**Hand-over after the customer visit: interface card for a wire bonder**

The customer builds wire bonders. The processor in the electronics rack needs a plug-in interface card to drive a cabled accessory. Eight signals go out and two status lines come back. Technicians swap the whole card on site. Volume is 2,500 a year.

**It must fit**
- One 20.32 mm slot of a 6U VME rack (IEC 60297-3), board 233.35 x 160 x 1.6 mm, panel 261.85 x 20 x 2.5 mm. Parts may stand 13.71 mm above the board and 2.47 mm below.
- Card guides that take 2.5 mm of each board edge, starting 8 mm behind the rails' front face.
- Plain rails, with no hook holes, starting 122.7 mm from mid-height. Their M2.5 threads are 255.85 mm apart, 7.45 mm from the panel's parts-side edge, and start 1 mm behind the rail face.
- Two 96-way backplane sockets (IEC 60603-2 type C), 133.35 mm apart. Each can hold on with 90 N and lets go within 4.5 mm.
- The accessory's 25-way D-sub cable, with 4-40 screws.

**In use**
- One technician frees the card with no more than 60 N from either hand. 100 N must break nothing.
- Nothing loose may drop into the machine during a swap.
- Someone will tug the cable: 50 N.
- Any or all outputs may be shorted to ground. Supply is 5 V ±5%, with 1 W at most from the slot.
- 0 to 55 °C, filtered cabinet air. Plastic mouldings to UL 94 V-0.
- 250 g at most, because machines ship with the cards fitted.

**Cost**
Works cost of €75 or less, with tooling recovered within two years.

**Our side**
We have board assembly and test, sheet-metal cutting and bending, machining, printing and finishing. Regular suppliers cover bare boards, castings, mouldings, extrusions, springs, cables and catalogue hardware.

**Design reasoning**

## What the rack leaves open

The rack fixes the board, the panel outline, the rear plugs and the rack screws. What remains is how to free the card, how to tie the panel to the board, and how to protect the signals.

Three load cases follow:
- **Withdrawal:** 2 x 90 N = 180 N, or 90 N at each end.
- **Misuse:** 100 N from one thumb.
- **Cable tug:** 50 N forward at the port.

## Getting 192 pins out by hand

| Choice | Option | Result |
|---|---|---|
| Freeing the card | Fixed pull handles | 180 / 2 = 90 N per hand, over the 60 N limit |
| | Jacking screws, 0.45 mm pitch | 4.5 / 0.45 = 10 turns at each end, in turns, with the plugs tilting |
| | **Levers against the rails** | 43 N per thumb before friction |
| Lever pair | Left and right versions | Two moulds for 2,500 cards a year |
| | **One symmetric lever, turned over** | One mould for 5,000 levers |
| Panel metal | Steel, 2.5 mm | About 90 g; the card comes to about 280 g |
| | **Aluminium, 2.5 mm** | About 31 g; the card is 220 g |

Each lever is a bell crank on a 2 mm pin, 115.6 mm from the card's middle and 3.1 mm behind the panel's rear face. The thumb pushes the grip outward, and a foot swings back through a window in the panel onto the rail.

At the start the foot presses 8 mm from the pivot, and the thumb pushes 16.8 mm in front of it. That gives 90 x 8 / 16.8 = 43 N. With friction of 0.3 at foot and pin it is (720 + 84 + 30) / 16.8 = 50 N. Near full opening the arms are about 9 and 19.7 mm, so the effort before friction is 41 N.

A 33° swing moves the card 5.1 mm, past the 4.5 mm at which the sockets let go. The grip's outer corners then stop on the panel.

## Handles that stay shut when pushed

The technician will push the card home by its handles. Shut, the middle of the grip's face lies 3.1 mm inboard of the pivot, so a push there turns the lever against its stop. A push on the face's outer edge, beyond the pivot, can still open it. The stop is the window's inner end. The lever swings 2.5° past the point where its foot is level with the panel's rear, which leaves the foot about 0.3 mm inside the window, clear of the rail.

A 12 N wave washer under the hub holds the lever where it is put. There is no return spring.

## Rack screws under an open handle

Captive collar screws answer the loose-parts rule. Their necks run in sleeves flared into the panel. Undone by 4.9 mm, the tip stands 0.6 mm behind the panel, clear of the rail's thread at 1 mm.

The undone head stands 7.9 mm in front of the panel, just where the open grip comes. The grip is therefore hollow from its outer flank, with 0.25 mm to spare over the head. Shut, it leaves the screw free for a screwdriver.

## A cable tug the panel cannot carry alone

Held only at the rails, the panel would see about 3,140 N·mm at the port. Beside the port opening 8.6 mm of width remains, so the stress would be 3,140 / (8.6 x 2.5² / 6) = 350 MPa, well above the yield of 5052-H32.

The board lies edge-on to this load and is very stiff that way, so it takes the tug. The port is screwed to the board, and a small holder ties board and panel together beside it. A handle base at each end passes the load back to the panel close to the rack screws. There the panel sees about 28 N x 20.3 mm, which is under 40 MPa.

## Squeezing the bases between guide, rail and next card

Each base is 10.8 mm high. With its screw head it reaches 12.9 mm above the board, against 13.71 allowed. Its upper and lower faces are cut back for the guides from about 7 mm behind the panel, to 3.5 mm inside the board's edge. The guides take 2.5 mm of that edge, so a cut-back of just 2.5 mm would leave the board no sideways play; this one leaves about 1 mm. The base is symmetric across the slot, and one casting serves both ends.

Connector ears and holder are all 6.1 mm high, so seven M2.5 x 10 screws are alike. With thin nuts, their tips end 1.8 mm below the board.

## Signals that survive a shorted cable

One buffer drives the eight outputs and another reads the two status lines. Each line has 620 ohms in series. A shorted output then draws 5.25 V / 620 = 8.5 mA, and all eight draw 68 mA, or 0.36 W. The four-layer board has ground and +5 V planes inside. None of this circuit is in the model yet.

## Materials and processes at 2,500 a year

| Piece | Material | Process | What it asks of the shape |
|---|---|---|---|
| Board | FR4 | Etched, drilled, routed, reflowed | Side edges bare for the guides |
| Front panel | Aluminium 5052-H32 | Laser-cut, drilled, countersunk, anodised | Rounded window corners; rear masked for earth |
| Lever, 2 | PA6-GF30 V0 | Injection moulded, pivot hole drilled | 1° draft, hollow grip, gate on a flat of the hub |
| Base, 2 | Zinc | Die cast, drilled, tapped, painted | Draft, flat seat on the panel |
| Board holder | Zinc | Die cast, drilled, tapped, painted | Draws from its top face |

Zinc takes the M2.5 panel screws in its own threads, without inserts. Laser cutting saves the panel a press tool.

Bought parts are the chips and other small electronic parts, the plugs, port, screw locks, collar screws with sleeves, spring pins, wave washers, labels and standard fasteners.

## Order of assembly

1. Reflow the small parts.
2. Screw the plugs and port to the board, then solder them, so that the joints carry no clamping strain.
3. Fit the collar screws and sleeves to the panel, then the bases and holder.
4. Lay in the wave washers, pass the levers, almost shut, through their windows and drive in the pins.
5. Bring the front over the port. Fit the board screws, nuts and screw locks, then the labels.

## Check against the brief

| Target | Verdict |
|---|---|
| Rack, guide and plug sizes | Rack and plugs met: panel 261.85 x 20 x 2.5 mm, board 233.35 x 160 x 1.6 mm, rack screws 255.85 mm and plugs 133.35 mm apart; the bases end 121.5 mm from mid-height, the rails start at 122.7. Guides to be tested: they start at 8 mm and the bases are cut back from about 7 mm, with about 3.5 - 2.5 = 1 mm of play beside them. The plugs slide through the same guides and leave less: 3.0 - 2.5 = 0.5 mm beside their ears, and 2.66 - 2.5 = 0.16 mm beside a nut under them that has a corner outward. The board's sideways play in the guides has still to be measured and must be less than the smallest of these; then comes a fit test |
| Accessory's D-sub cable | Open: the port is a 25-way socket with 4-40 screw locks; the customer must be asked whether the cable ends in pins |
| One slot; 13.71 above, 2.47 below | Met: 20 mm panel; 12.9 and 1.8 mm |
| 60 N per hand | Open: about 50 N at friction 0.3 with the thumb at the grip's edge, but a thumb low on the grip has a shorter arm and needs over 60 N below 834 / 60 = 13.9 mm. The grip must be reshaped to keep the thumb farther out, then tested |
| Free after 4.5 mm | Met: 5.1 mm |
| 100 N breaks nothing | To be tested: the lever's foot takes 100 x 16.8 / 8 = 210 N; panel under the open lever's stop about 58 MPa |
| 50 N cable tug | To be tested: panel ends under 40 MPa; solder joints not worked out |
| Nothing loose in a swap | Met: rack screws captive, all other screws thread-locked, pivot pins pressed in |
| Shorted outputs, 1 W | To be tested: 0.36 W drawn by the shorts, under 0.5 W expected in all |
| 0 to 55 °C | To be tested |
| V-0 mouldings | Not shown yet: lever, plugs and port are specified in V-0 grades, whose UL listings must cover their thinnest walls |
| 250 g | To be tested: about 220 g, with the chips and the board's copper still to be weighed |
| €75, tooling in two years | Not costed; served by one lever mould, one die each for base and holder, and a panel without a press tool |

Trade-offs I accept:
- The levers only push the card out. Going in, the hands supply the whole force.
- Handles rest open until someone shuts them, and while open they reach about 0.4 mm past the panel's ends.
- The panel has only 1.2 mm of metal between each window and its rack-screw hole, and about 1.0 mm at the rear, where the hole is countersunk.
- Each base has only 0.8 mm between the lever's slot and the board screw, and about 1.1 mm between that screw and the cut-backs for the guide.

design.py (build123d, millimetres) builds the pieces and their assembly, and ends with product, the parts list, where each made piece names the folder of its shop programs. Its other words: bodies: what moves as one, the first standing still; joins: how the copies of a body hold; joints: a tree, each at 0 in the pose drawn; holds_by: the pair that keeps a setting, or hand, or load; flexible: thin and springy; stops: copies that meet at the end of a range; order: each copy with the way it comes from, and how far; show: about six seconds of the product at work; set: formed after fitting; hosted: borne by the machine named in part_of; part_of: the larger machine; yearly: how many are made in a year; spec: the ratings, loads, sizes and flows of such a product; turn: leaves its place by turning.

FILE: design.py
"""Wire bonder interface card: a single-slot 6U VME board with front panel and two ejector handles."""
from math import radians, tan

from build123d import *


# x runs along the panel, y from the panel's rear face toward the backplane, z across the slot.
# Board: IEC 60297-3, 6U; its place behind the panel: IEEE 1101.1
BOARD_L, BOARD_W, BOARD_T = 233.35, 160, 1.6
BOARD_FRONT, BOARD_TOP = 2.5, 3.9
BOARD_REAR, BOARD_Z = BOARD_FRONT + BOARD_W, BOARD_TOP - BOARD_T
BASE_X, HOLE_Y, HOLDER_X = 111.125, 6.07, 22.225  # the three front holes
FRONT_HOLES = [(x, HOLE_Y) for x in (-BASE_X, HOLDER_X, BASE_X)]
GUIDE = 2.5  # the card guides need this much of each side edge, and of the height above it
GUIDE_PLAY = 1  # the bases leave this much more beside the guides, for the board's sideways play
TOOLING_D, TOOLING_HOLES = 3.2, [(side * 111.8, 147.4) for side in (-1, 1)]
M, CLEAR_D, PITCH_M = 2.5, 2.7, 0.45  # board, panel and rack screws
HEAD_D, HEAD_H, SHORT_L, LONG_L = 5, 2.1, 10, 14
NUT_AF, NUT_H, WASHER_T = 5, 1.25, 0.5  # thin nuts, and washers under the short screws: no tip stands over 1.8 under the board
TAIL_HOLE, TAIL = 1.0, 3  # plated holes, and the solder tails below the board's top

# Backplane plugs: IEC 60603-2 (DIN 41612) type C, male, right-angle
PITCH, WAYS, PIN = 2.54, 32, 0.6
PLUG_XS = (-66.675, 66.675)
PLUG_L, PLUG_BACK, PLUG_TOP = 94, 4.2, 9.1
EAR_L, EAR_H, EAR_BACK, EAR_FRONT = 5.4, 6.1, 5.3, 1.4
PLUG_HOLES, PLUG_HOLE_Y, PLUG_HOLE_D = 88.9, -2.76, 2.85
ROW_A_Y, ROW_B_Z, PIN_TIP = -5.3, 3.55, 6  # from the board's rear edge and top
SHROUD_L, SHROUD_H, SHROUD_OUT = 87.5, 11.1, 7.4
MOUTH_L, MOUTH_H, MOUTH_DEPTH = 85.2, 8.8, 6.4

# Port: IEC 60807-3 D-sub, 25-way socket, right-angle
PORT_X, PORT_L, PORT_H, PORT_FLANGE = -17.2, 53, 12.5, 3.2
PORT_Z = BOARD_TOP + PORT_H / 2
PORT_PITCH, PORT_ROWS, PORT_ROW_Y = 2.77, 2.84, 17.8
COVER_L, COVER_BACK, COVER_SEAM, PORT_EAR_BACK = 38, 19.4, 0.5, 13.5
PORT_HOLES, PORT_HOLE_Y, PORT_HOLE_D = 47.1, 8.6, 3.2
NOSE_L, NOSE_H, NOSE_R, NOSE_OUT, D_ANGLE = 38.4, 7.9, 2.5, 6, 10
SOCKET_D, SOCKET_BORE, PORT_ROW_ZS = 1.7, 1.05, ((PORT_H + PORT_ROWS) / 2, (PORT_H - PORT_ROWS) / 2)
LOCKS, LOCK_M, LOCK_PITCH = 47.04, 2.85, 0.635  # 4-40 UNC
LOCK_AF, LOCK_H, LOCK_STUD, INSERT_L = 4.75, 3.5, 6.4, 5

# Panel: IEC 60297-3, 6U x 4 HP
PANEL_L, PANEL_W, PANEL_T = 261.85, 20, 2.5
RACK_SCREWS, RACK_Z = 255.85, 12.55  # the slot's third hole in the rail's strip, which is tapped at every 5.08
CUTOUT_L, CUTOUT_H, CUTOUT_R = 42, 11.4, 3.4  # rear-mounted D-sub
PANEL_HOLE_D, SINK_D = 3.1, 5.6  # for the screw locks and ISO 10642 heads
COLLAR_D, COLLAR_H, NECK_D, NECK_L = 4.5, 1.5, 1.8, 5.5  # the captive screw's head and neck
COLLAR_L = 9.5
RETAINER_D, RETAINER_LIP, RIM_D, RIM_H, FLARE_D = 3.4, 0.6, 5, 1.5, 3.9  # its sleeve: a rim in front, flared behind
UNDONE = NECK_L - RETAINER_LIP  # the thread lies 1.5 to 5.5 behind the panel; undone, its tip stands 0.6 out

# Ejector lever, drawn about its pivot with its face along x, +x outward. It stands fully open, with the face at TILT.
# Lever and base are each symmetric across the slot: turned over, they serve the other end.
TILT, DRAFT = 21, 1
PIVOT_X, PIVOT_Y = 115.6, 3.1  # shut, the middle of the face lies 3 inboard of the pivot, so a push keeps it shut
SWING, OVERRUN = 33, 2.5  # from open until the foot is level with the panel's rear, and on to the stop
PIN_D, PIN_L, PIN_WALL, EYE_D = 2, 10, 0.4, 2.1
REACH = PIVOT_Y + PANEL_T  # pivot to the panel's front
WEB_T, WEB_CHAMFER, WEB_OUT, HUB_R, GATE_FLAT = 4, 0.3, 9.3, 3, 2.6  # the flat on the hub keeps the gate's scar off the base
THROAT, FOOT, FOOT_R = 6, 8, 2  # the rail begins 7.1 out from the pivot; the foot rolls on it from 8 to 9.1 and lifts the card 5.1
GRIP_W, GRIP_X, GRIP_ROOT, ROOT_GAP = 19, 1.6, (1.9, 11), 0.3
FACE_Y, FACE_W, LIP_Y, LIP_GAP, LIP_SPAN = -18.6, 11, -19.9, 13.6, 16.3
OUTER_WAIST, INNER_WAIST = (7.4, -14.3), (-1.7, -12.6)
WALL, CORE_X = 2, 5  # the grip is hollow from its outer flank
RELIEF = RIM_H + COLLAR_H + UNDONE + 0.25  # room there for the undone collar screw
WAVE_BORE, WAVE_D, WAVE_H = 2.2, 6, 0.7  # the friction washer under the hub, pressed down from a free height of 1.05

# Handle base, about its board screw at half its height, and board holder, about its screw on the board's top
BASE_H, BASE_IN, BASE_OUT, BASE_BACK = 10.8, 3.2, 5.8, 3.4
LUG_OUT, LUG_BACK, LUG_SLOPE = 10.4, 0.9, 29
SLOT_H, SLOT_R, SLOT_DRAFT = WEB_T + WAVE_H, HUB_R + 0.2, 1.5
BOSS_X, BOSS_D, BOSS_L, BOSS_TAP = -3.5, 4.8, 8.8, 6.4  # takes the panel screw
HOLDER_R, FLANGE_T, FLANGE_IN, FLANGE_OUT = 3.9, 3.5, 10, 4.9
HOLDER_SCREW = (-6.5, EAR_H / 2)  # its tip stands 2 behind the flange
BASE_Z = BOARD_TOP + BASE_H / 2
WEB_Z = BASE_Z + WAVE_H / 2  # the washer presses the hub against the upper cheek
PANEL_SCREWS = [(side * (BASE_X + BOSS_X), BASE_Z) for side in (-1, 1)]
PANEL_SCREWS += [(HOLDER_X + HOLDER_SCREW[0], BOARD_TOP + HOLDER_SCREW[1])]
WINDOW_L, WINDOW_H, WINDOW_R = HUB_R + WEB_OUT + 0.3, WEB_T + 0.7, 0.6
WINDOW_X = PIVOT_X - HUB_R + WINDOW_L / 2  # its inner end stops the shut lever's heel

LABEL_L, LABEL_W, LABEL_T, LABEL_X, LABEL_YS = 38, 7, 0.1, 90.7, (117.5, 110.3)

PIN_XS = [(n - (WAYS - 1) / 2) * PITCH for n in range(WAYS)]
PORT_WAYS = [(row, (n - (12 - row) / 2) * PORT_PITCH) for row in (0, 1) for n in range(13 - row)]
PLUG_SCREWS = [(x + side * PLUG_HOLES / 2, BOARD_REAR + PLUG_HOLE_Y) for x in PLUG_XS for side in (-1, 1)]
PORT_SCREWS = [(PORT_X + side * PORT_HOLES / 2, PORT_HOLE_Y) for side in (-1, 1)]
RACK_HOLES = [(side * RACK_SCREWS / 2, RACK_Z) for side in (-1, 1)]
LOCK_HOLES = [(PORT_X + side * LOCKS / 2, PORT_Z) for side in (-1, 1)]
UP, DOWN = (Align.CENTER, Align.CENTER, Align.MIN), (Align.CENTER, Align.CENTER, Align.MAX)
REARWARD = (Align.CENTER, Align.MIN, Align.MIN)


def d_shape(length, height, radius):
    """A D-sub outline, wide side up."""
    with BuildSketch() as outline:
        Trapezoid(length + 2 * radius * tan(radians(D_ANGLE)), height, 90 - D_ANGLE, rotation=180)
        fillet(outline.vertices(), radius)
    return outline.sketch


def make_board():
    with BuildPart() as board:
        with BuildSketch():
            with Locations((0, BOARD_FRONT + BOARD_W / 2)):
                Rectangle(BOARD_L, BOARD_W)
            tails = [(x + dx, BOARD_REAR + ROW_A_Y - row * PITCH) for x in PLUG_XS for dx in PIN_XS for row in range(3)]
            tails += [(PORT_X + dx, PORT_ROW_Y - row * PORT_ROWS) for row, dx in PORT_WAYS]
            for d, places in ((TAIL_HOLE, tails), (CLEAR_D, FRONT_HOLES), (PLUG_HOLE_D, PLUG_SCREWS),
                              (PORT_HOLE_D, PORT_SCREWS), (TOOLING_D, TOOLING_HOLES)):
                with Locations(*places):
                    Circle(d / 2, mode=Mode.SUBTRACT)
        extrude(amount=BOARD_T)
    return board.part


def make_front_panel():
    """Lies on its rear face; y runs across the slot."""
    with BuildPart() as panel:
        Box(PANEL_L, PANEL_W, PANEL_T, align=REARWARD)
        with BuildSketch():
            with Locations((-WINDOW_X, WEB_Z), (WINDOW_X, WEB_Z)):
                RectangleRounded(WINDOW_L, WINDOW_H, WINDOW_R)
            with Locations((PORT_X, PORT_Z)):
                add(d_shape(CUTOUT_L, CUTOUT_H, CUTOUT_R))
            with Locations(*LOCK_HOLES):
                Circle(PANEL_HOLE_D / 2)
        extrude(amount=PANEL_T, mode=Mode.SUBTRACT)
        with Locations(*[(x, y, PANEL_T) for x, y in PANEL_SCREWS]):
            CounterSinkHole(PANEL_HOLE_D / 2, SINK_D / 2, counter_sink_angle=90)
        with Locations(*[Location((x, y, 0), (180, 0, 0)) for x, y in RACK_HOLES]):
            CounterSinkHole(RETAINER_D / 2, FLARE_D / 2, counter_sink_angle=90)
    return panel.part


def on_lever(x, y, turned=0):
    """The point of the lever that comes to x, y from the pivot when it is turned so far from open."""
    return Vector(x, y).rotate(Axis.Z, turned - TILT)


def lever_core(length):
    """The hollow of the grip, as far out as length. It widens outward."""
    with BuildPart() as core:
        with BuildSketch():
            rear, skin = on_lever(CORE_X, 0.5 - REACH), FACE_Y + WALL
            floor, relief = Axis(rear, on_lever(0, -1)), Axis(on_lever(0, -REACH - RELIEF), on_lever(1, 0))
            Polygon(rear, floor.intersect(Plane.XZ.offset(-skin - 0.2)), relief.intersect(Plane.XZ.offset(-skin)),
                    relief.intersect(Plane.YZ.offset(length)), (length, rear.Y), align=None)
        extrude(amount=GRIP_W, both=True)
        for side in (-1, 1):
            split(bisect_by=Plane((GRIP_X, 0, side * (GRIP_W / 2 - WALL)), z_dir=(tan(radians(DRAFT)), 0, -side)))
        fillet(core.edges().filter_by_position(Axis.Y, -2 * length, rear.Y - 1).filter_by_position(Axis.X, -length, length - 1), 0.7)
    return core.part


def lever_moulding():
    core, shut = lever_core(LIP_SPAN), SWING + OVERRUN
    with BuildPart() as lever:
        with BuildSketch() as grip:  # when open, the outer corners of its back lie on the panel
            with BuildLine():
                inner = on_lever(GRIP_ROOT[0], -REACH - ROOT_GAP)
                outer = on_lever(GRIP_ROOT[1], (GRIP_W / 2 - WALL) * tan(radians(DRAFT)) - REACH)
                lip = [(FACE_W / 2, FACE_Y), (LIP_GAP / 2, LIP_Y), (LIP_SPAN / 2, LIP_Y)]
                face = [(GRIP_X - LIP_SPAN / 2, FACE_Y + 0.5), *[(GRIP_X - x, y) for x, y in lip[::-1]], *[(GRIP_X + x, y) for x, y in lip]]
                ThreePointArc(inner, INNER_WAIST, face[0])
                Polyline(face)
                ThreePointArc(face[-1], OUTER_WAIST, outer)
                Line(outer, inner)
            make_face()
            fillet(grip.vertices(), 0.4)
        extrude(amount=-GRIP_W / 2, taper=DRAFT)
        mirror(about=Plane.XY)
        add(core, mode=Mode.SUBTRACT)
        with BuildPart() as web:  # hub, heel, foot, and the rib in the grip
            with BuildSketch() as outline:
                with BuildLine():
                    hub = CenterArc((0, 0), HUB_R, 70 - TILT, 110 + shut)
                    foot = CenterArc(on_lever(FOOT, -PIVOT_Y - FOOT_R, SWING), FOOT_R, 90 - TILT, SWING)
                    FilletPolyline(hub @ 0, on_lever(THROAT, -PIVOT_Y, SWING), foot @ 1, radius=1)
                    Polyline(hub @ 1, on_lever(-HUB_R, -2 * REACH, shut), on_lever(CORE_X - 1, FACE_Y + WALL),
                             on_lever(WEB_OUT, -REACH - RELIEF - WALL), on_lever(WEB_OUT, -PIVOT_Y), foot @ 0)
                make_face()
                fillet(outline.vertices().sort_by_distance(foot @ 0)[0], 0.5)
                split(bisect_by=Plane.XZ.offset(-GATE_FLAT))
            extrude(amount=WEB_T / 2, both=True)
            chamfer(web.faces().filter_by(Axis.Z).edges(), WEB_CHAMFER)
    return lever.part


def make_lever():
    moulding = lever_moulding()
    with BuildPart() as lever:
        add(moulding)
        Hole(EYE_D / 2)  # drilled, so that no weld line crosses the hub
    return lever.part


def base_slot():
    """The lever's web runs here. Its round end lines hub and washer up with the pin; it widens toward the panel."""
    x, y = PIVOT_X - BASE_X, PIVOT_Y - HOLE_Y
    with BuildPart() as slot:
        with BuildSketch():
            with BuildLine():
                end = CenterArc((x, y), SLOT_R, 80, 100 - SLOT_DRAFT)
                Polyline(end @ 1, end @ 1 + end % 1 * HOLE_Y, (LUG_OUT + 1, y - HOLE_Y), (LUG_OUT + 1, BASE_BACK + 2), end @ 0)
            make_face()
        extrude(amount=SLOT_H, both=True)
        for side in (-1, 1):
            split(bisect_by=Plane((0, y + HUB_R, side * SLOT_H / 2), z_dir=(0, -tan(radians(SLOT_DRAFT)), -side)))
        fillet(slot.edges().filter_by(Axis.Z, reverse=True), 0.2)
    return slot.part


def base_block():
    with BuildPart() as base:
        with BuildSketch() as plan:
            lug_end = LUG_BACK - (LUG_OUT - BASE_OUT) * tan(radians(LUG_SLOPE))
            Polygon((-BASE_IN, -HOLE_Y - 1), (LUG_OUT, -HOLE_Y - 1), (LUG_OUT, lug_end), (BASE_OUT, LUG_BACK),
                    (BASE_OUT, BASE_BACK), (-BASE_IN, BASE_BACK), align=None)
            fillet(plan.vertices(), 0.6)
        extrude(amount=BASE_H / 2, both=True, taper=DRAFT)
        for side in (-1, 1):  # room for a card guide whose nose begins 7 or more behind the rail's face
            with BuildSketch(Plane.XY.offset(side * BASE_H / 2)), Locations((BOARD_L / 2 - GUIDE - GUIDE_PLAY - BASE_X, LUG_BACK)):
                RectangleRounded(BASE_OUT, BASE_OUT, 0.6, align=Align.MIN)
            extrude(amount=-side * GUIDE, taper=DRAFT, mode=Mode.SUBTRACT)
        with Locations(Plane.XZ.offset(HOLE_Y + 0.5)), Locations((BOSS_X, 0)):
            Cylinder(BOSS_D / 2, BOSS_L + 0.5, align=DOWN)
        split(bisect_by=Plane.XZ.offset(HOLE_Y), keep=Keep.BOTTOM)  # flat seat on the panel
    return base.part


def make_base():
    block, slot = base_block(), base_slot()
    with BuildPart() as base:
        add(block)
        add(slot, mode=Mode.SUBTRACT)
        Hole(CLEAR_D / 2)
        with Locations((PIVOT_X - BASE_X, PIVOT_Y - HOLE_Y)):
            Hole(PIN_D / 2)
        with Locations(Plane.XZ.offset(HOLE_Y)), Locations((BOSS_X, 0)):
            Cylinder(M / 2, BOSS_TAP, align=DOWN, mode=Mode.SUBTRACT)
            Cylinder((M - PITCH_M) / 2, BOSS_TAP + 3 * PITCH_M, align=DOWN, mode=Mode.SUBTRACT)
    return base.part


def holder_casting():
    with BuildPart() as holder:
        with BuildSketch(Plane.XY.offset(EAR_H)) as plan:
            with BuildLine():
                boss = CenterArc((0, 0), HOLDER_R, 0, 180)
                back = FLANGE_T - HOLE_Y
                Polyline(boss @ 1, (-HOLDER_R, back), (-FLANGE_IN, back), (-FLANGE_IN, -HOLE_Y - 1),
                         (FLANGE_OUT, -HOLE_Y - 1), (FLANGE_OUT, back), boss @ 0)
            make_face()
            fillet(plan.vertices().filter_by_position(Axis.Y, back - 0.1, back + 0.1), 0.6)
        extrude(amount=-EAR_H, taper=DRAFT)
        split(bisect_by=Plane.XZ.offset(HOLE_Y), keep=Keep.BOTTOM)  # flat seat on the panel
    return holder.part


def make_board_holder():
    casting = holder_casting()
    with BuildPart() as holder:
        add(casting)
        Hole(CLEAR_D / 2)
        with Locations(Plane.XZ.offset(HOLE_Y)), Locations(HOLDER_SCREW):
            Hole(M / 2)
    return holder.part


def bent_pin(y, z, tip):
    """A square pin that rises from the board at y and turns at height z toward its tip."""
    with BuildPart() as pin:
        with BuildLine():
            FilletPolyline((0, y, -TAIL), (0, y, z), (0, tip, z), radius=PIN)
        with BuildSketch(Plane((0, y, -TAIL))):
            Rectangle(PIN, PIN)
        sweep()
    return pin.part


def make_plug_pins():
    """Origin: the middle of the plug, on the board's rear top edge."""
    rows = [bent_pin(ROW_A_Y - row * PITCH, ROW_B_Z + (row - 1) * PITCH, PIN_TIP) for row in range(3)]
    with BuildPart() as pins:
        with GridLocations(PITCH, 0, WAYS, 1):
            add(rows)
    return pins.part


def make_plug_housing():
    with BuildPart() as housing:
        with Locations((0, -PLUG_BACK)):
            Box(PLUG_L - 2 * EAR_L, PLUG_BACK, PLUG_TOP, align=REARWARD)
        with Locations(*[(side * (PLUG_L - EAR_L) / 2, -EAR_BACK) for side in (-1, 1)]):
            Box(EAR_L, EAR_BACK + EAR_FRONT, EAR_H, align=REARWARD)
        with BuildSketch(Plane.XZ) as shroud:
            with Locations((0, PLUG_TOP - SHROUD_H / 2)):
                Rectangle(SHROUD_L, SHROUD_H)
            chamfer(shroud.vertices().group_by(Axis.Y)[-1], 1)
        extrude(amount=-SHROUD_OUT)
        with BuildSketch(Plane.XZ.offset(-SHROUD_OUT)) as mouth:  # two corners are keyed
            with Locations((0, ROW_B_Z)):
                Rectangle(MOUTH_L, MOUTH_H)
            chamfer(mouth.vertices().group_by(Axis.Y)[-1], 1)
        extrude(amount=MOUTH_DEPTH, mode=Mode.SUBTRACT)
        chamfer(housing.faces().sort_by(Axis.Y)[-1].inner_wires()[0].edges(), 0.4)  # lead-in
        with Locations(*[(side * PLUG_HOLES / 2, PLUG_HOLE_Y) for side in (-1, 1)]):
            Hole(PLUG_HOLE_D / 2)
        with Locations(*[(x, 0, PLUG_TOP) for x in PIN_XS]):  # a pit over each column of pins
            Box(1, 1, 0.6, align=DOWN, mode=Mode.SUBTRACT)
        with Locations(Plane.XZ), Locations((0, ROW_B_Z)), GridLocations(PITCH, PITCH, WAYS, 3):
            Box(PIN, PIN, 2 * SHROUD_OUT, mode=Mode.SUBTRACT)
    return housing.part


def make_port_contacts():
    """Origin: the middle of the flange's face, on the board's top."""
    rows = [bent_pin(PORT_ROW_Y - row * PORT_ROWS, z, 0) for row, z in enumerate(PORT_ROW_ZS)]
    with BuildPart() as contacts:
        for row, pin in enumerate(rows):
            with GridLocations(PORT_PITCH, 0, 13 - row, 1):
                add(pin)
        with Locations(Plane.XZ), Locations(*[(x, PORT_ROW_ZS[row]) for row, x in PORT_WAYS]):
            Cylinder(SOCKET_D / 2, NOSE_OUT - 0.5, align=UP)
            with Locations((0, 0, NOSE_OUT)):
                Hole(SOCKET_BORE / 2, NOSE_OUT - 1)
    return contacts.part


def make_port_body():
    # The steel shell, which earths to the panel, and the brass inserts are drawn as one with the moulding
    contacts = make_port_contacts()
    with BuildPart() as body:
        Box(COVER_L, COVER_BACK, PORT_H, align=REARWARD)
        fillet(body.edges().group_by(Axis.Y)[-1].sort_by(Axis.Z)[1:], 1)
        with Locations((0, PORT_FLANGE, PORT_H - COVER_SEAM)):  # seam between cover and flange
            Box(COVER_L, COVER_SEAM, COVER_SEAM, align=REARWARD, mode=Mode.SUBTRACT)
        Box(PORT_L, PORT_FLANGE, PORT_H, align=REARWARD)
        Box(PORT_L, PORT_EAR_BACK, EAR_H, align=REARWARD)
        with BuildSketch(Plane.XZ), Locations((0, PORT_H / 2)):
            add(d_shape(NOSE_L, NOSE_H, NOSE_R))
        extrude(amount=NOSE_OUT)
        with Locations(*[(side * PORT_HOLES / 2, PORT_HOLE_Y) for side in (-1, 1)]):
            Hole(PORT_HOLE_D / 2)
        with Locations(Plane.XZ), Locations(*[(side * LOCKS / 2, PORT_H / 2) for side in (-1, 1)]):
            Cylinder(2.4, INSERT_L + 0.6, align=DOWN)  # bosses of the threaded inserts
            Hole(LOCK_M / 2, INSERT_L)
        with Locations(Plane.XZ), Locations(*[(x, PORT_ROW_ZS[row]) for row, x in PORT_WAYS]):
            Cylinder(SOCKET_D / 2, NOSE_OUT, align=UP, mode=Mode.SUBTRACT)
        add(contacts, mode=Mode.SUBTRACT)
    return body.part


def make_screw_lock():
    with BuildPart() as lock:
        with BuildSketch():
            RegularPolygon(LOCK_AF / 2, 6, major_radius=False, rotation=30)
        extrude(amount=LOCK_H)
        Cylinder(LOCK_M / 2, LOCK_STUD, align=DOWN)
        with Locations((0, 0, LOCK_H)):
            Hole(LOCK_M / 2, LOCK_H - 0.5)
    return lock.part


def make_collar_screw():
    with BuildPart() as screw:
        Cylinder(COLLAR_D / 2, COLLAR_H, align=UP)
        Cylinder(NECK_D / 2, NECK_L, align=DOWN)
        with Locations((0, 0, -NECK_L)):
            Cylinder(M / 2, COLLAR_L - NECK_L, align=DOWN)
        ends = screw.edges().filter_by(GeomType.CIRCLE).sort_by(Axis.Z)
        chamfer([ends[0], ends[-1]], 0.3)
        with Locations((0, 0, COLLAR_H)):
            Box(COLLAR_D, 0.7, COLLAR_H / 2, align=DOWN, mode=Mode.SUBTRACT)
    return screw.part


def make_retaining_sleeve():
    """As flared into the countersink in the panel's rear face."""
    with BuildPart() as sleeve:
        Cylinder(RIM_D / 2, RIM_H, align=UP)
        Cylinder(RETAINER_D / 2, PANEL_T, align=DOWN)
        with Locations((0, 0, -PANEL_T)):
            Cone(FLARE_D / 2, RETAINER_D / 2, (FLARE_D - RETAINER_D) / 2, align=UP)
            Cylinder(CLEAR_D / 2, PANEL_T + RIM_H - RETAINER_LIP, align=UP, mode=Mode.SUBTRACT)
        Hole(NECK_D / 2 + 0.15)
    return sleeve.part


def make_pivot_pin():
    """ISO 8752, as driven in."""
    with BuildPart() as pin:
        Cylinder(PIN_D / 2, PIN_L)
        chamfer(pin.edges().filter_by(GeomType.CIRCLE), PIN_WALL / 2)
        Hole(PIN_D / 2 - PIN_WALL)
        Box(0.3, PIN_D, PIN_L, align=(Align.CENTER, Align.MAX, Align.CENTER), mode=Mode.SUBTRACT)
    return pin.part


def make_washer(bore, outside, height):
    # The wave washer is drawn flat, as high as it works
    with BuildPart() as washer:
        Cylinder(outside / 2, height, align=UP)
        Hole(bore / 2)
    return washer.part


def make_pan_screw(length):
    """ISO 7045 M2.5."""
    with BuildPart() as screw:
        Cylinder(HEAD_D / 2, HEAD_H, align=UP)
        fillet(screw.edges().sort_by(Axis.Z)[-1], 1.15)
        Cylinder(M / 2, length, align=DOWN)
        chamfer(screw.edges().sort_by(Axis.Z)[0], 0.3)
        with Locations((0, 0, HEAD_H)), PolarLocations(0, 2, angular_range=180):
            Box(2.8, 0.6, 1.2, align=DOWN, mode=Mode.SUBTRACT)
    return screw.part


def make_panel_screw():
    """ISO 10642 M2.5 x 8."""
    with BuildPart() as screw:
        Cone(M / 2, SINK_D / 2, (SINK_D - M) / 2, align=DOWN)
        Cylinder(M / 2, 8, align=DOWN)
        chamfer(screw.edges().sort_by(Axis.Z)[0], 0.25)
        with BuildSketch():
            RegularPolygon(0.75, 6, major_radius=False)
        extrude(amount=-1.1, mode=Mode.SUBTRACT)
    return screw.part


def make_nut():
    """ISO 4035 M2.5."""
    with BuildPart() as nut:
        with BuildSketch():
            RegularPolygon(NUT_AF / 2, 6, major_radius=False)
            Circle(M / 2, mode=Mode.SUBTRACT)
        extrude(amount=NUT_H)
    return nut.part


def make_label():
    with BuildPart() as label:
        with BuildSketch():
            RectangleRounded(LABEL_L, LABEL_W, 0.8)
        extrude(amount=LABEL_T)
    return label.part


def on_panel(x, z, out=0):
    return Location((x, -PANEL_T - out, z), (90, 0, 0))


def at_end(side, x, y, z):
    """At the right end as drawn, at the left end turned over."""
    return Location((side * x, y, z), (0, 90 - 90 * side, 0))


def on_pivot(side):
    return at_end(side, PIVOT_X, PIVOT_Y, WEB_Z) * Rot(0, 0, TILT)


if __name__ == "__main__":
    housing, pins, lock, label = make_plug_housing(), make_plug_pins(), make_screw_lock(), make_label()
    base, lever, pivot_pin, wave_washer = make_base(), make_lever(), make_pivot_pin(), make_washer(WAVE_BORE, WAVE_D, WAVE_H)
    short_screw, long_screw, washer, nut = make_pan_screw(SHORT_L), make_pan_screw(LONG_L), make_washer(CLEAR_D, HEAD_D, WASHER_T), make_nut()
    retainer, collar_screw, panel_screw = make_retaining_sleeve(), make_collar_screw(), make_panel_screw()
    short_holes, long_holes = PLUG_SCREWS + PORT_SCREWS + FRONT_HOLES[1:2], FRONT_HOLES[::2]
    assembly = Compound(children=[
        Location((0, 0, BOARD_Z)) * make_board(),  # Board-1
        *[Location((x, BOARD_REAR, BOARD_TOP)) * housing for x in PLUG_XS],  # Plug housing
        *[Location((x, BOARD_REAR, BOARD_TOP)) * pins for x in PLUG_XS],  # Plug pins
        Location((PORT_X, 0, BOARD_TOP)) * make_port_body(),  # Port body-1
        Location((PORT_X, 0, BOARD_TOP)) * make_port_contacts(),  # Port contacts-1
        Location((0, 0, 0), (90, 0, 0)) * make_front_panel(),  # Front panel-1
        *[at_end(side, BASE_X, HOLE_Y, BASE_Z) * base for side in (-1, 1)],  # Base
        Location((HOLDER_X, HOLE_Y, BOARD_TOP)) * make_board_holder(),  # Board holder-1
        *[on_pivot(side) * lever for side in (-1, 1)],  # Lever
        *[Location((side * PIVOT_X, PIVOT_Y, BASE_Z)) * pivot_pin for side in (-1, 1)],  # Pivot pin
        *[Location((side * PIVOT_X, PIVOT_Y, BASE_Z - SLOT_H / 2)) * wave_washer for side in (-1, 1)],  # Wave washer
        *[on_panel(x, z) * retainer for x, z in RACK_HOLES],  # Retaining sleeve
        *[on_panel(x, z, RIM_H) * collar_screw for x, z in RACK_HOLES],  # Collar screw
        *[on_panel(x, z) * panel_screw for x, z in PANEL_SCREWS],  # Panel screw
        *[on_panel(x, z) * lock for x, z in LOCK_HOLES],  # Screw lock
        *[Location((x, y, BOARD_TOP + EAR_H)) * washer for x, y in short_holes],  # Washer
        *[Location((x, y, BOARD_TOP + EAR_H + WASHER_T)) * short_screw for x, y in short_holes],  # Short screw
        *[Location((x, y, BOARD_TOP + BASE_H)) * long_screw for x, y in long_holes],  # Long screw
        *[Location((x, y, BOARD_Z - NUT_H)) * nut for x, y in short_holes + long_holes],  # Nut
        *[Location((LABEL_X, y, BOARD_TOP)) * label for y in LABEL_YS],  # Label
    ])


def copies(name, first, last):
    return [f"{name}-{n}" for n in range(first, last + 1)]


def lever_point(side, point):
    return list((on_pivot(side) * Pos(point)).position)


def thread(male, d, pitch, start, end):
    return {"male": male, "d": d, "pitch": pitch, "from": start, "to": end}


def tapped(x, z, depth):
    return [thread(False, M, PITCH_M, [x, -HOLE_Y, z], [x, depth - HOLE_Y, z])]


PLUG = "DIN 41612 type C plug, 96-way, right-angle, class 2, 2 A"
PORT = "D-sub socket, 25-way, right-angle, 4-40 inserts, 5 A"
CAPTIVE = "captive collar screw M2.5 x 9.5 with flanged flare-in sleeve, for IEC 60297 panels"
ABOVE, BELOW, FRONT, BEHIND = [0, 0, 1], [0, 0, -1], [0, -1, 0], [0, 1, 0]
SIDES = [(1, -1, "Left"), (2, 1, "Right")]
SHUT, UNSCREWED = -SWING - OVERRUN, UNDONE / PITCH_M * 360

product = {
    "name": "Wire bonder interface card, 6U VME",
    "yearly": 2500,
    "part_of": "wire bonder",
    "pieces": {
        "Board": {"folder": "board", "material": "FR4", "finish": "green"},
        "Front panel": {"folder": "front_panel", "material": "aluminium 5052-H32", "finish": "aluminium"},  # anodised, but bare behind for its earth
        "Lever": {"folder": "lever", "material": "PA6-GF30 V0", "finish": "black plastic"},
        "Base": {"folder": "base", "material": "zinc", "finish": "black paint", "threads": tapped(BOSS_X, 0, BOSS_TAP)},
        "Board holder": {"folder": "board_holder", "material": "zinc", "finish": "black paint", "threads": tapped(*HOLDER_SCREW, FLANGE_T)},
        "Pivot pin": {"bought": "slotted spring pin ISO 8752 2 x 10, heavy duty, 2.82 kN", "material": "spring steel",
                      "finish": "blackened steel", "grams": 0.15, "flexible": True},
        "Wave washer": {"bought": "wave spring washer 2.2 x 6 x 0.15, one bow, free height 1.05, 12 N", "material": "stainless spring steel 301",
                        "finish": "stainless steel", "grams": 0.03, "flexible": True},
        "Plug housing": {"bought": PLUG, "material": "PBT-GF30 V0", "finish": "#dedac6 plastic", "grams": 8},
        "Plug pins": {"bought": PLUG, "material": "brass, gold over nickel, tinned tails", "finish": "tin", "grams": 6},  # gilt in the shroud
        "Port body": {"bought": PORT, "material": "PBT-GF30 V0", "finish": "black plastic", "grams": 12,
                      "threads": [thread(False, LOCK_M, LOCK_PITCH, [x, 0, PORT_H / 2], [x, INSERT_L, PORT_H / 2]) for x in (-LOCKS / 2, LOCKS / 2)]},
        "Port contacts": {"bought": PORT, "material": "phosphor bronze, gold over nickel", "finish": "gold", "grams": 4},
        "Screw lock": {"bought": "D-sub screw lock 4-40, hexagon 4.75 x 3.5, thread lock", "material": "brass", "finish": "nickel", "grams": 0.7,
                       "threads": [thread(True, LOCK_M, LOCK_PITCH, [0, 0, 0], [0, 0, -LOCK_STUD]),
                                   thread(False, LOCK_M, LOCK_PITCH, [0, 0, LOCK_H], [0, 0, 0.5])]},
        "Collar screw": {"bought": CAPTIVE, "material": "steel", "finish": "nickel", "grams": 0.5, "hosted": True,
                         "threads": [thread(True, M, PITCH_M, [0, 0, -NECK_L], [0, 0, -COLLAR_L])]},
        "Retaining sleeve": {"bought": CAPTIVE, "material": "steel", "finish": "nickel", "grams": 0.3, "set": True},
        "Short screw": {"bought": "ISO7045 M2.5x10, thread lock"},
        "Long screw": {"bought": "ISO7045 M2.5x14, thread lock"},
        "Panel screw": {"bought": "ISO10642 M2.5x8, thread lock", "finish": "zinc steel"},
        "Washer": {"bought": "small plain washer ISO 7092 2.7 x 5 x 0.5", "material": "steel", "finish": "zinc steel", "grams": 0.05},
        "Nut": {"bought": "ISO4035 M2.5"},
        "Label": {"bought": "self-adhesive polyester label 38 x 7", "material": "PET", "finish": "white plastic", "grams": 0.04},
    },
    "bodies": {"card": ["Board-1"],
               **{f"{name} handle": [f"Lever-{n}"] for n, _, name in SIDES},
               **{f"{name} screw": [f"Collar screw-{n}"] for n, _, name in SIDES}},
    "joins": [["Port contacts-1", "Board-1", "solder"]] + [join for n in (1, 2) for join in (
        [f"Plug pins-{n}", "Board-1", "solder"], [f"Label-{n}", "Board-1", "glue"],
        [f"Retaining sleeve-{n}", "Front panel-1", "stake"], [f"Pivot pin-{n}", f"Base-{n}", "press"])],
    "joints": [joint for n, side, name in SIDES for joint in (
        {"name": f"{name} ejector", "type": "hinge", "on": "card", "moves": f"{name} handle",
         "at": [side * PIVOT_X, PIVOT_Y, WEB_Z], "axis": [0, 0, side], "range": [SHUT, 0], "holds_by": [f"Wave washer-{n}", f"Lever-{n}"]},
        {"name": f"{name} undo", "type": "screw", "on": "card", "moves": f"{name} screw", "hosted": True,  # its nut is the rack's rail
         "at": [side * RACK_SCREWS / 2, 0, RACK_Z], "axis": FRONT, "pitch": PITCH_M, "range": [0, UNSCREWED]})],
    "stops": [stop for n, _, name in SIDES for stop in (
        *[{"joint": f"{name} ejector", "at": at, "between": [f"Lever-{n}", "Front panel-1"]} for at in (SHUT, 0)],
        *[{"joint": f"{name} undo", "at": at, "between": [f"Collar screw-{n}", f"Retaining sleeve-{n}"]} for at in (0, UNSCREWED)])],
    "order": [
        {"put": ["Board-1"]},
        *[{"put": [f"Plug housing-{n}", f"Plug pins-{n}"], "from": ABOVE, "travel": 15} for n in (1, 2)],
        {"put": ["Port body-1", "Port contacts-1"], "from": ABOVE, "travel": 15},
        {"put": copies("Washer", 1, 6), "from": ABOVE, "travel": 20},
        {"put": copies("Short screw", 1, 6), "from": ABOVE, "travel": 20},
        {"put": copies("Nut", 1, 6), "from": BELOW, "travel": 10},  # plugs and port are soldered only after this step
        {"group": "front", "steps": [
            {"put": ["Front panel-1"]},
            *[{"put": [f"Retaining sleeve-{n}", f"Collar screw-{n}"], "from": FRONT, "travel": 15} for n in (1, 2)],
            {"put": ["Base-1", "Base-2", "Board holder-1"], "from": BEHIND, "travel": 15},
            {"put": copies("Panel screw", 1, 3), "from": FRONT, "travel": 15},
            *[{"put": [f"Wave washer-{n}"], "path": [[side * 4, 0, 0], [side * 8, 12, 0]]} for n, side, _ in SIDES],
            *[{"put": [f"Lever-{n}"], "turn": {"at": [side * PIVOT_X, PIVOT_Y, WEB_Z], "axis": [0, 0, side], "angle": -SWING},
               "from": FRONT, "travel": 25} for n, side, _ in SIDES],
            {"put": copies("Pivot pin", 1, 2), "from": ABOVE, "travel": 20}]},
        {"put": ["@front"], "from": FRONT, "travel": 25},
        {"put": ["Washer-7"], "from": ABOVE, "travel": 20},
        {"put": ["Short screw-7", *copies("Long screw", 1, 2)], "from": ABOVE, "travel": 25},
        {"put": copies("Nut", 7, 9), "from": BELOW, "travel": 10},
        {"put": copies("Screw lock", 1, 2), "from": FRONT, "travel": 15},
        *[{"put": [label], "from": ABOVE, "travel": 20} for label in copies("Label", 1, 2)],
    ],
    "show": [
        {"move": {"Left ejector": SHUT, "Right ejector": SHUT}, "seconds": 1.5},
        {"move": {"Left undo": UNSCREWED, "Right undo": UNSCREWED}, "seconds": 2},
        {"move": {"Left ejector": 0, "Right ejector": 0}, "seconds": 1.5},
        {"move": {"Left undo": 0, "Right undo": 0}, "seconds": 1},
    ],
    "spec": {"volts": 5, "watts": 0.5, "grams": 220, "range_c": [0, 55], "celsius": [0, 55], "ambient": 55,
             "mates": [["Front panel-1", "IEC 60297-3 panel 6U 4HP"], ["Board-1", "IEC 60297-3 card guides 6U"],
                       ["Plug housing-1", "DIN 41612 type C"], ["Plug housing-2", "DIN 41612 type C"], ["Port body-1", "D-sub 25"]],
             "loads": [load for n, side, name in SIDES for load in (  # a thumb's full force, and the rail against a plug's 90 N
                 {"joint": f"{name} ejector", "newtons": 100},
                 {"on": f"Lever-{n}", "newtons": 100, "way": [side, 0, 0], "at": lever_point(side, (GRIP_X - LIP_SPAN / 2, FACE_Y))},
                 {"on": f"Lever-{n}", "newtons": 90, "way": FRONT, "at": lever_point(side, on_lever(FOOT, -PIVOT_Y, SWING))})]},
}
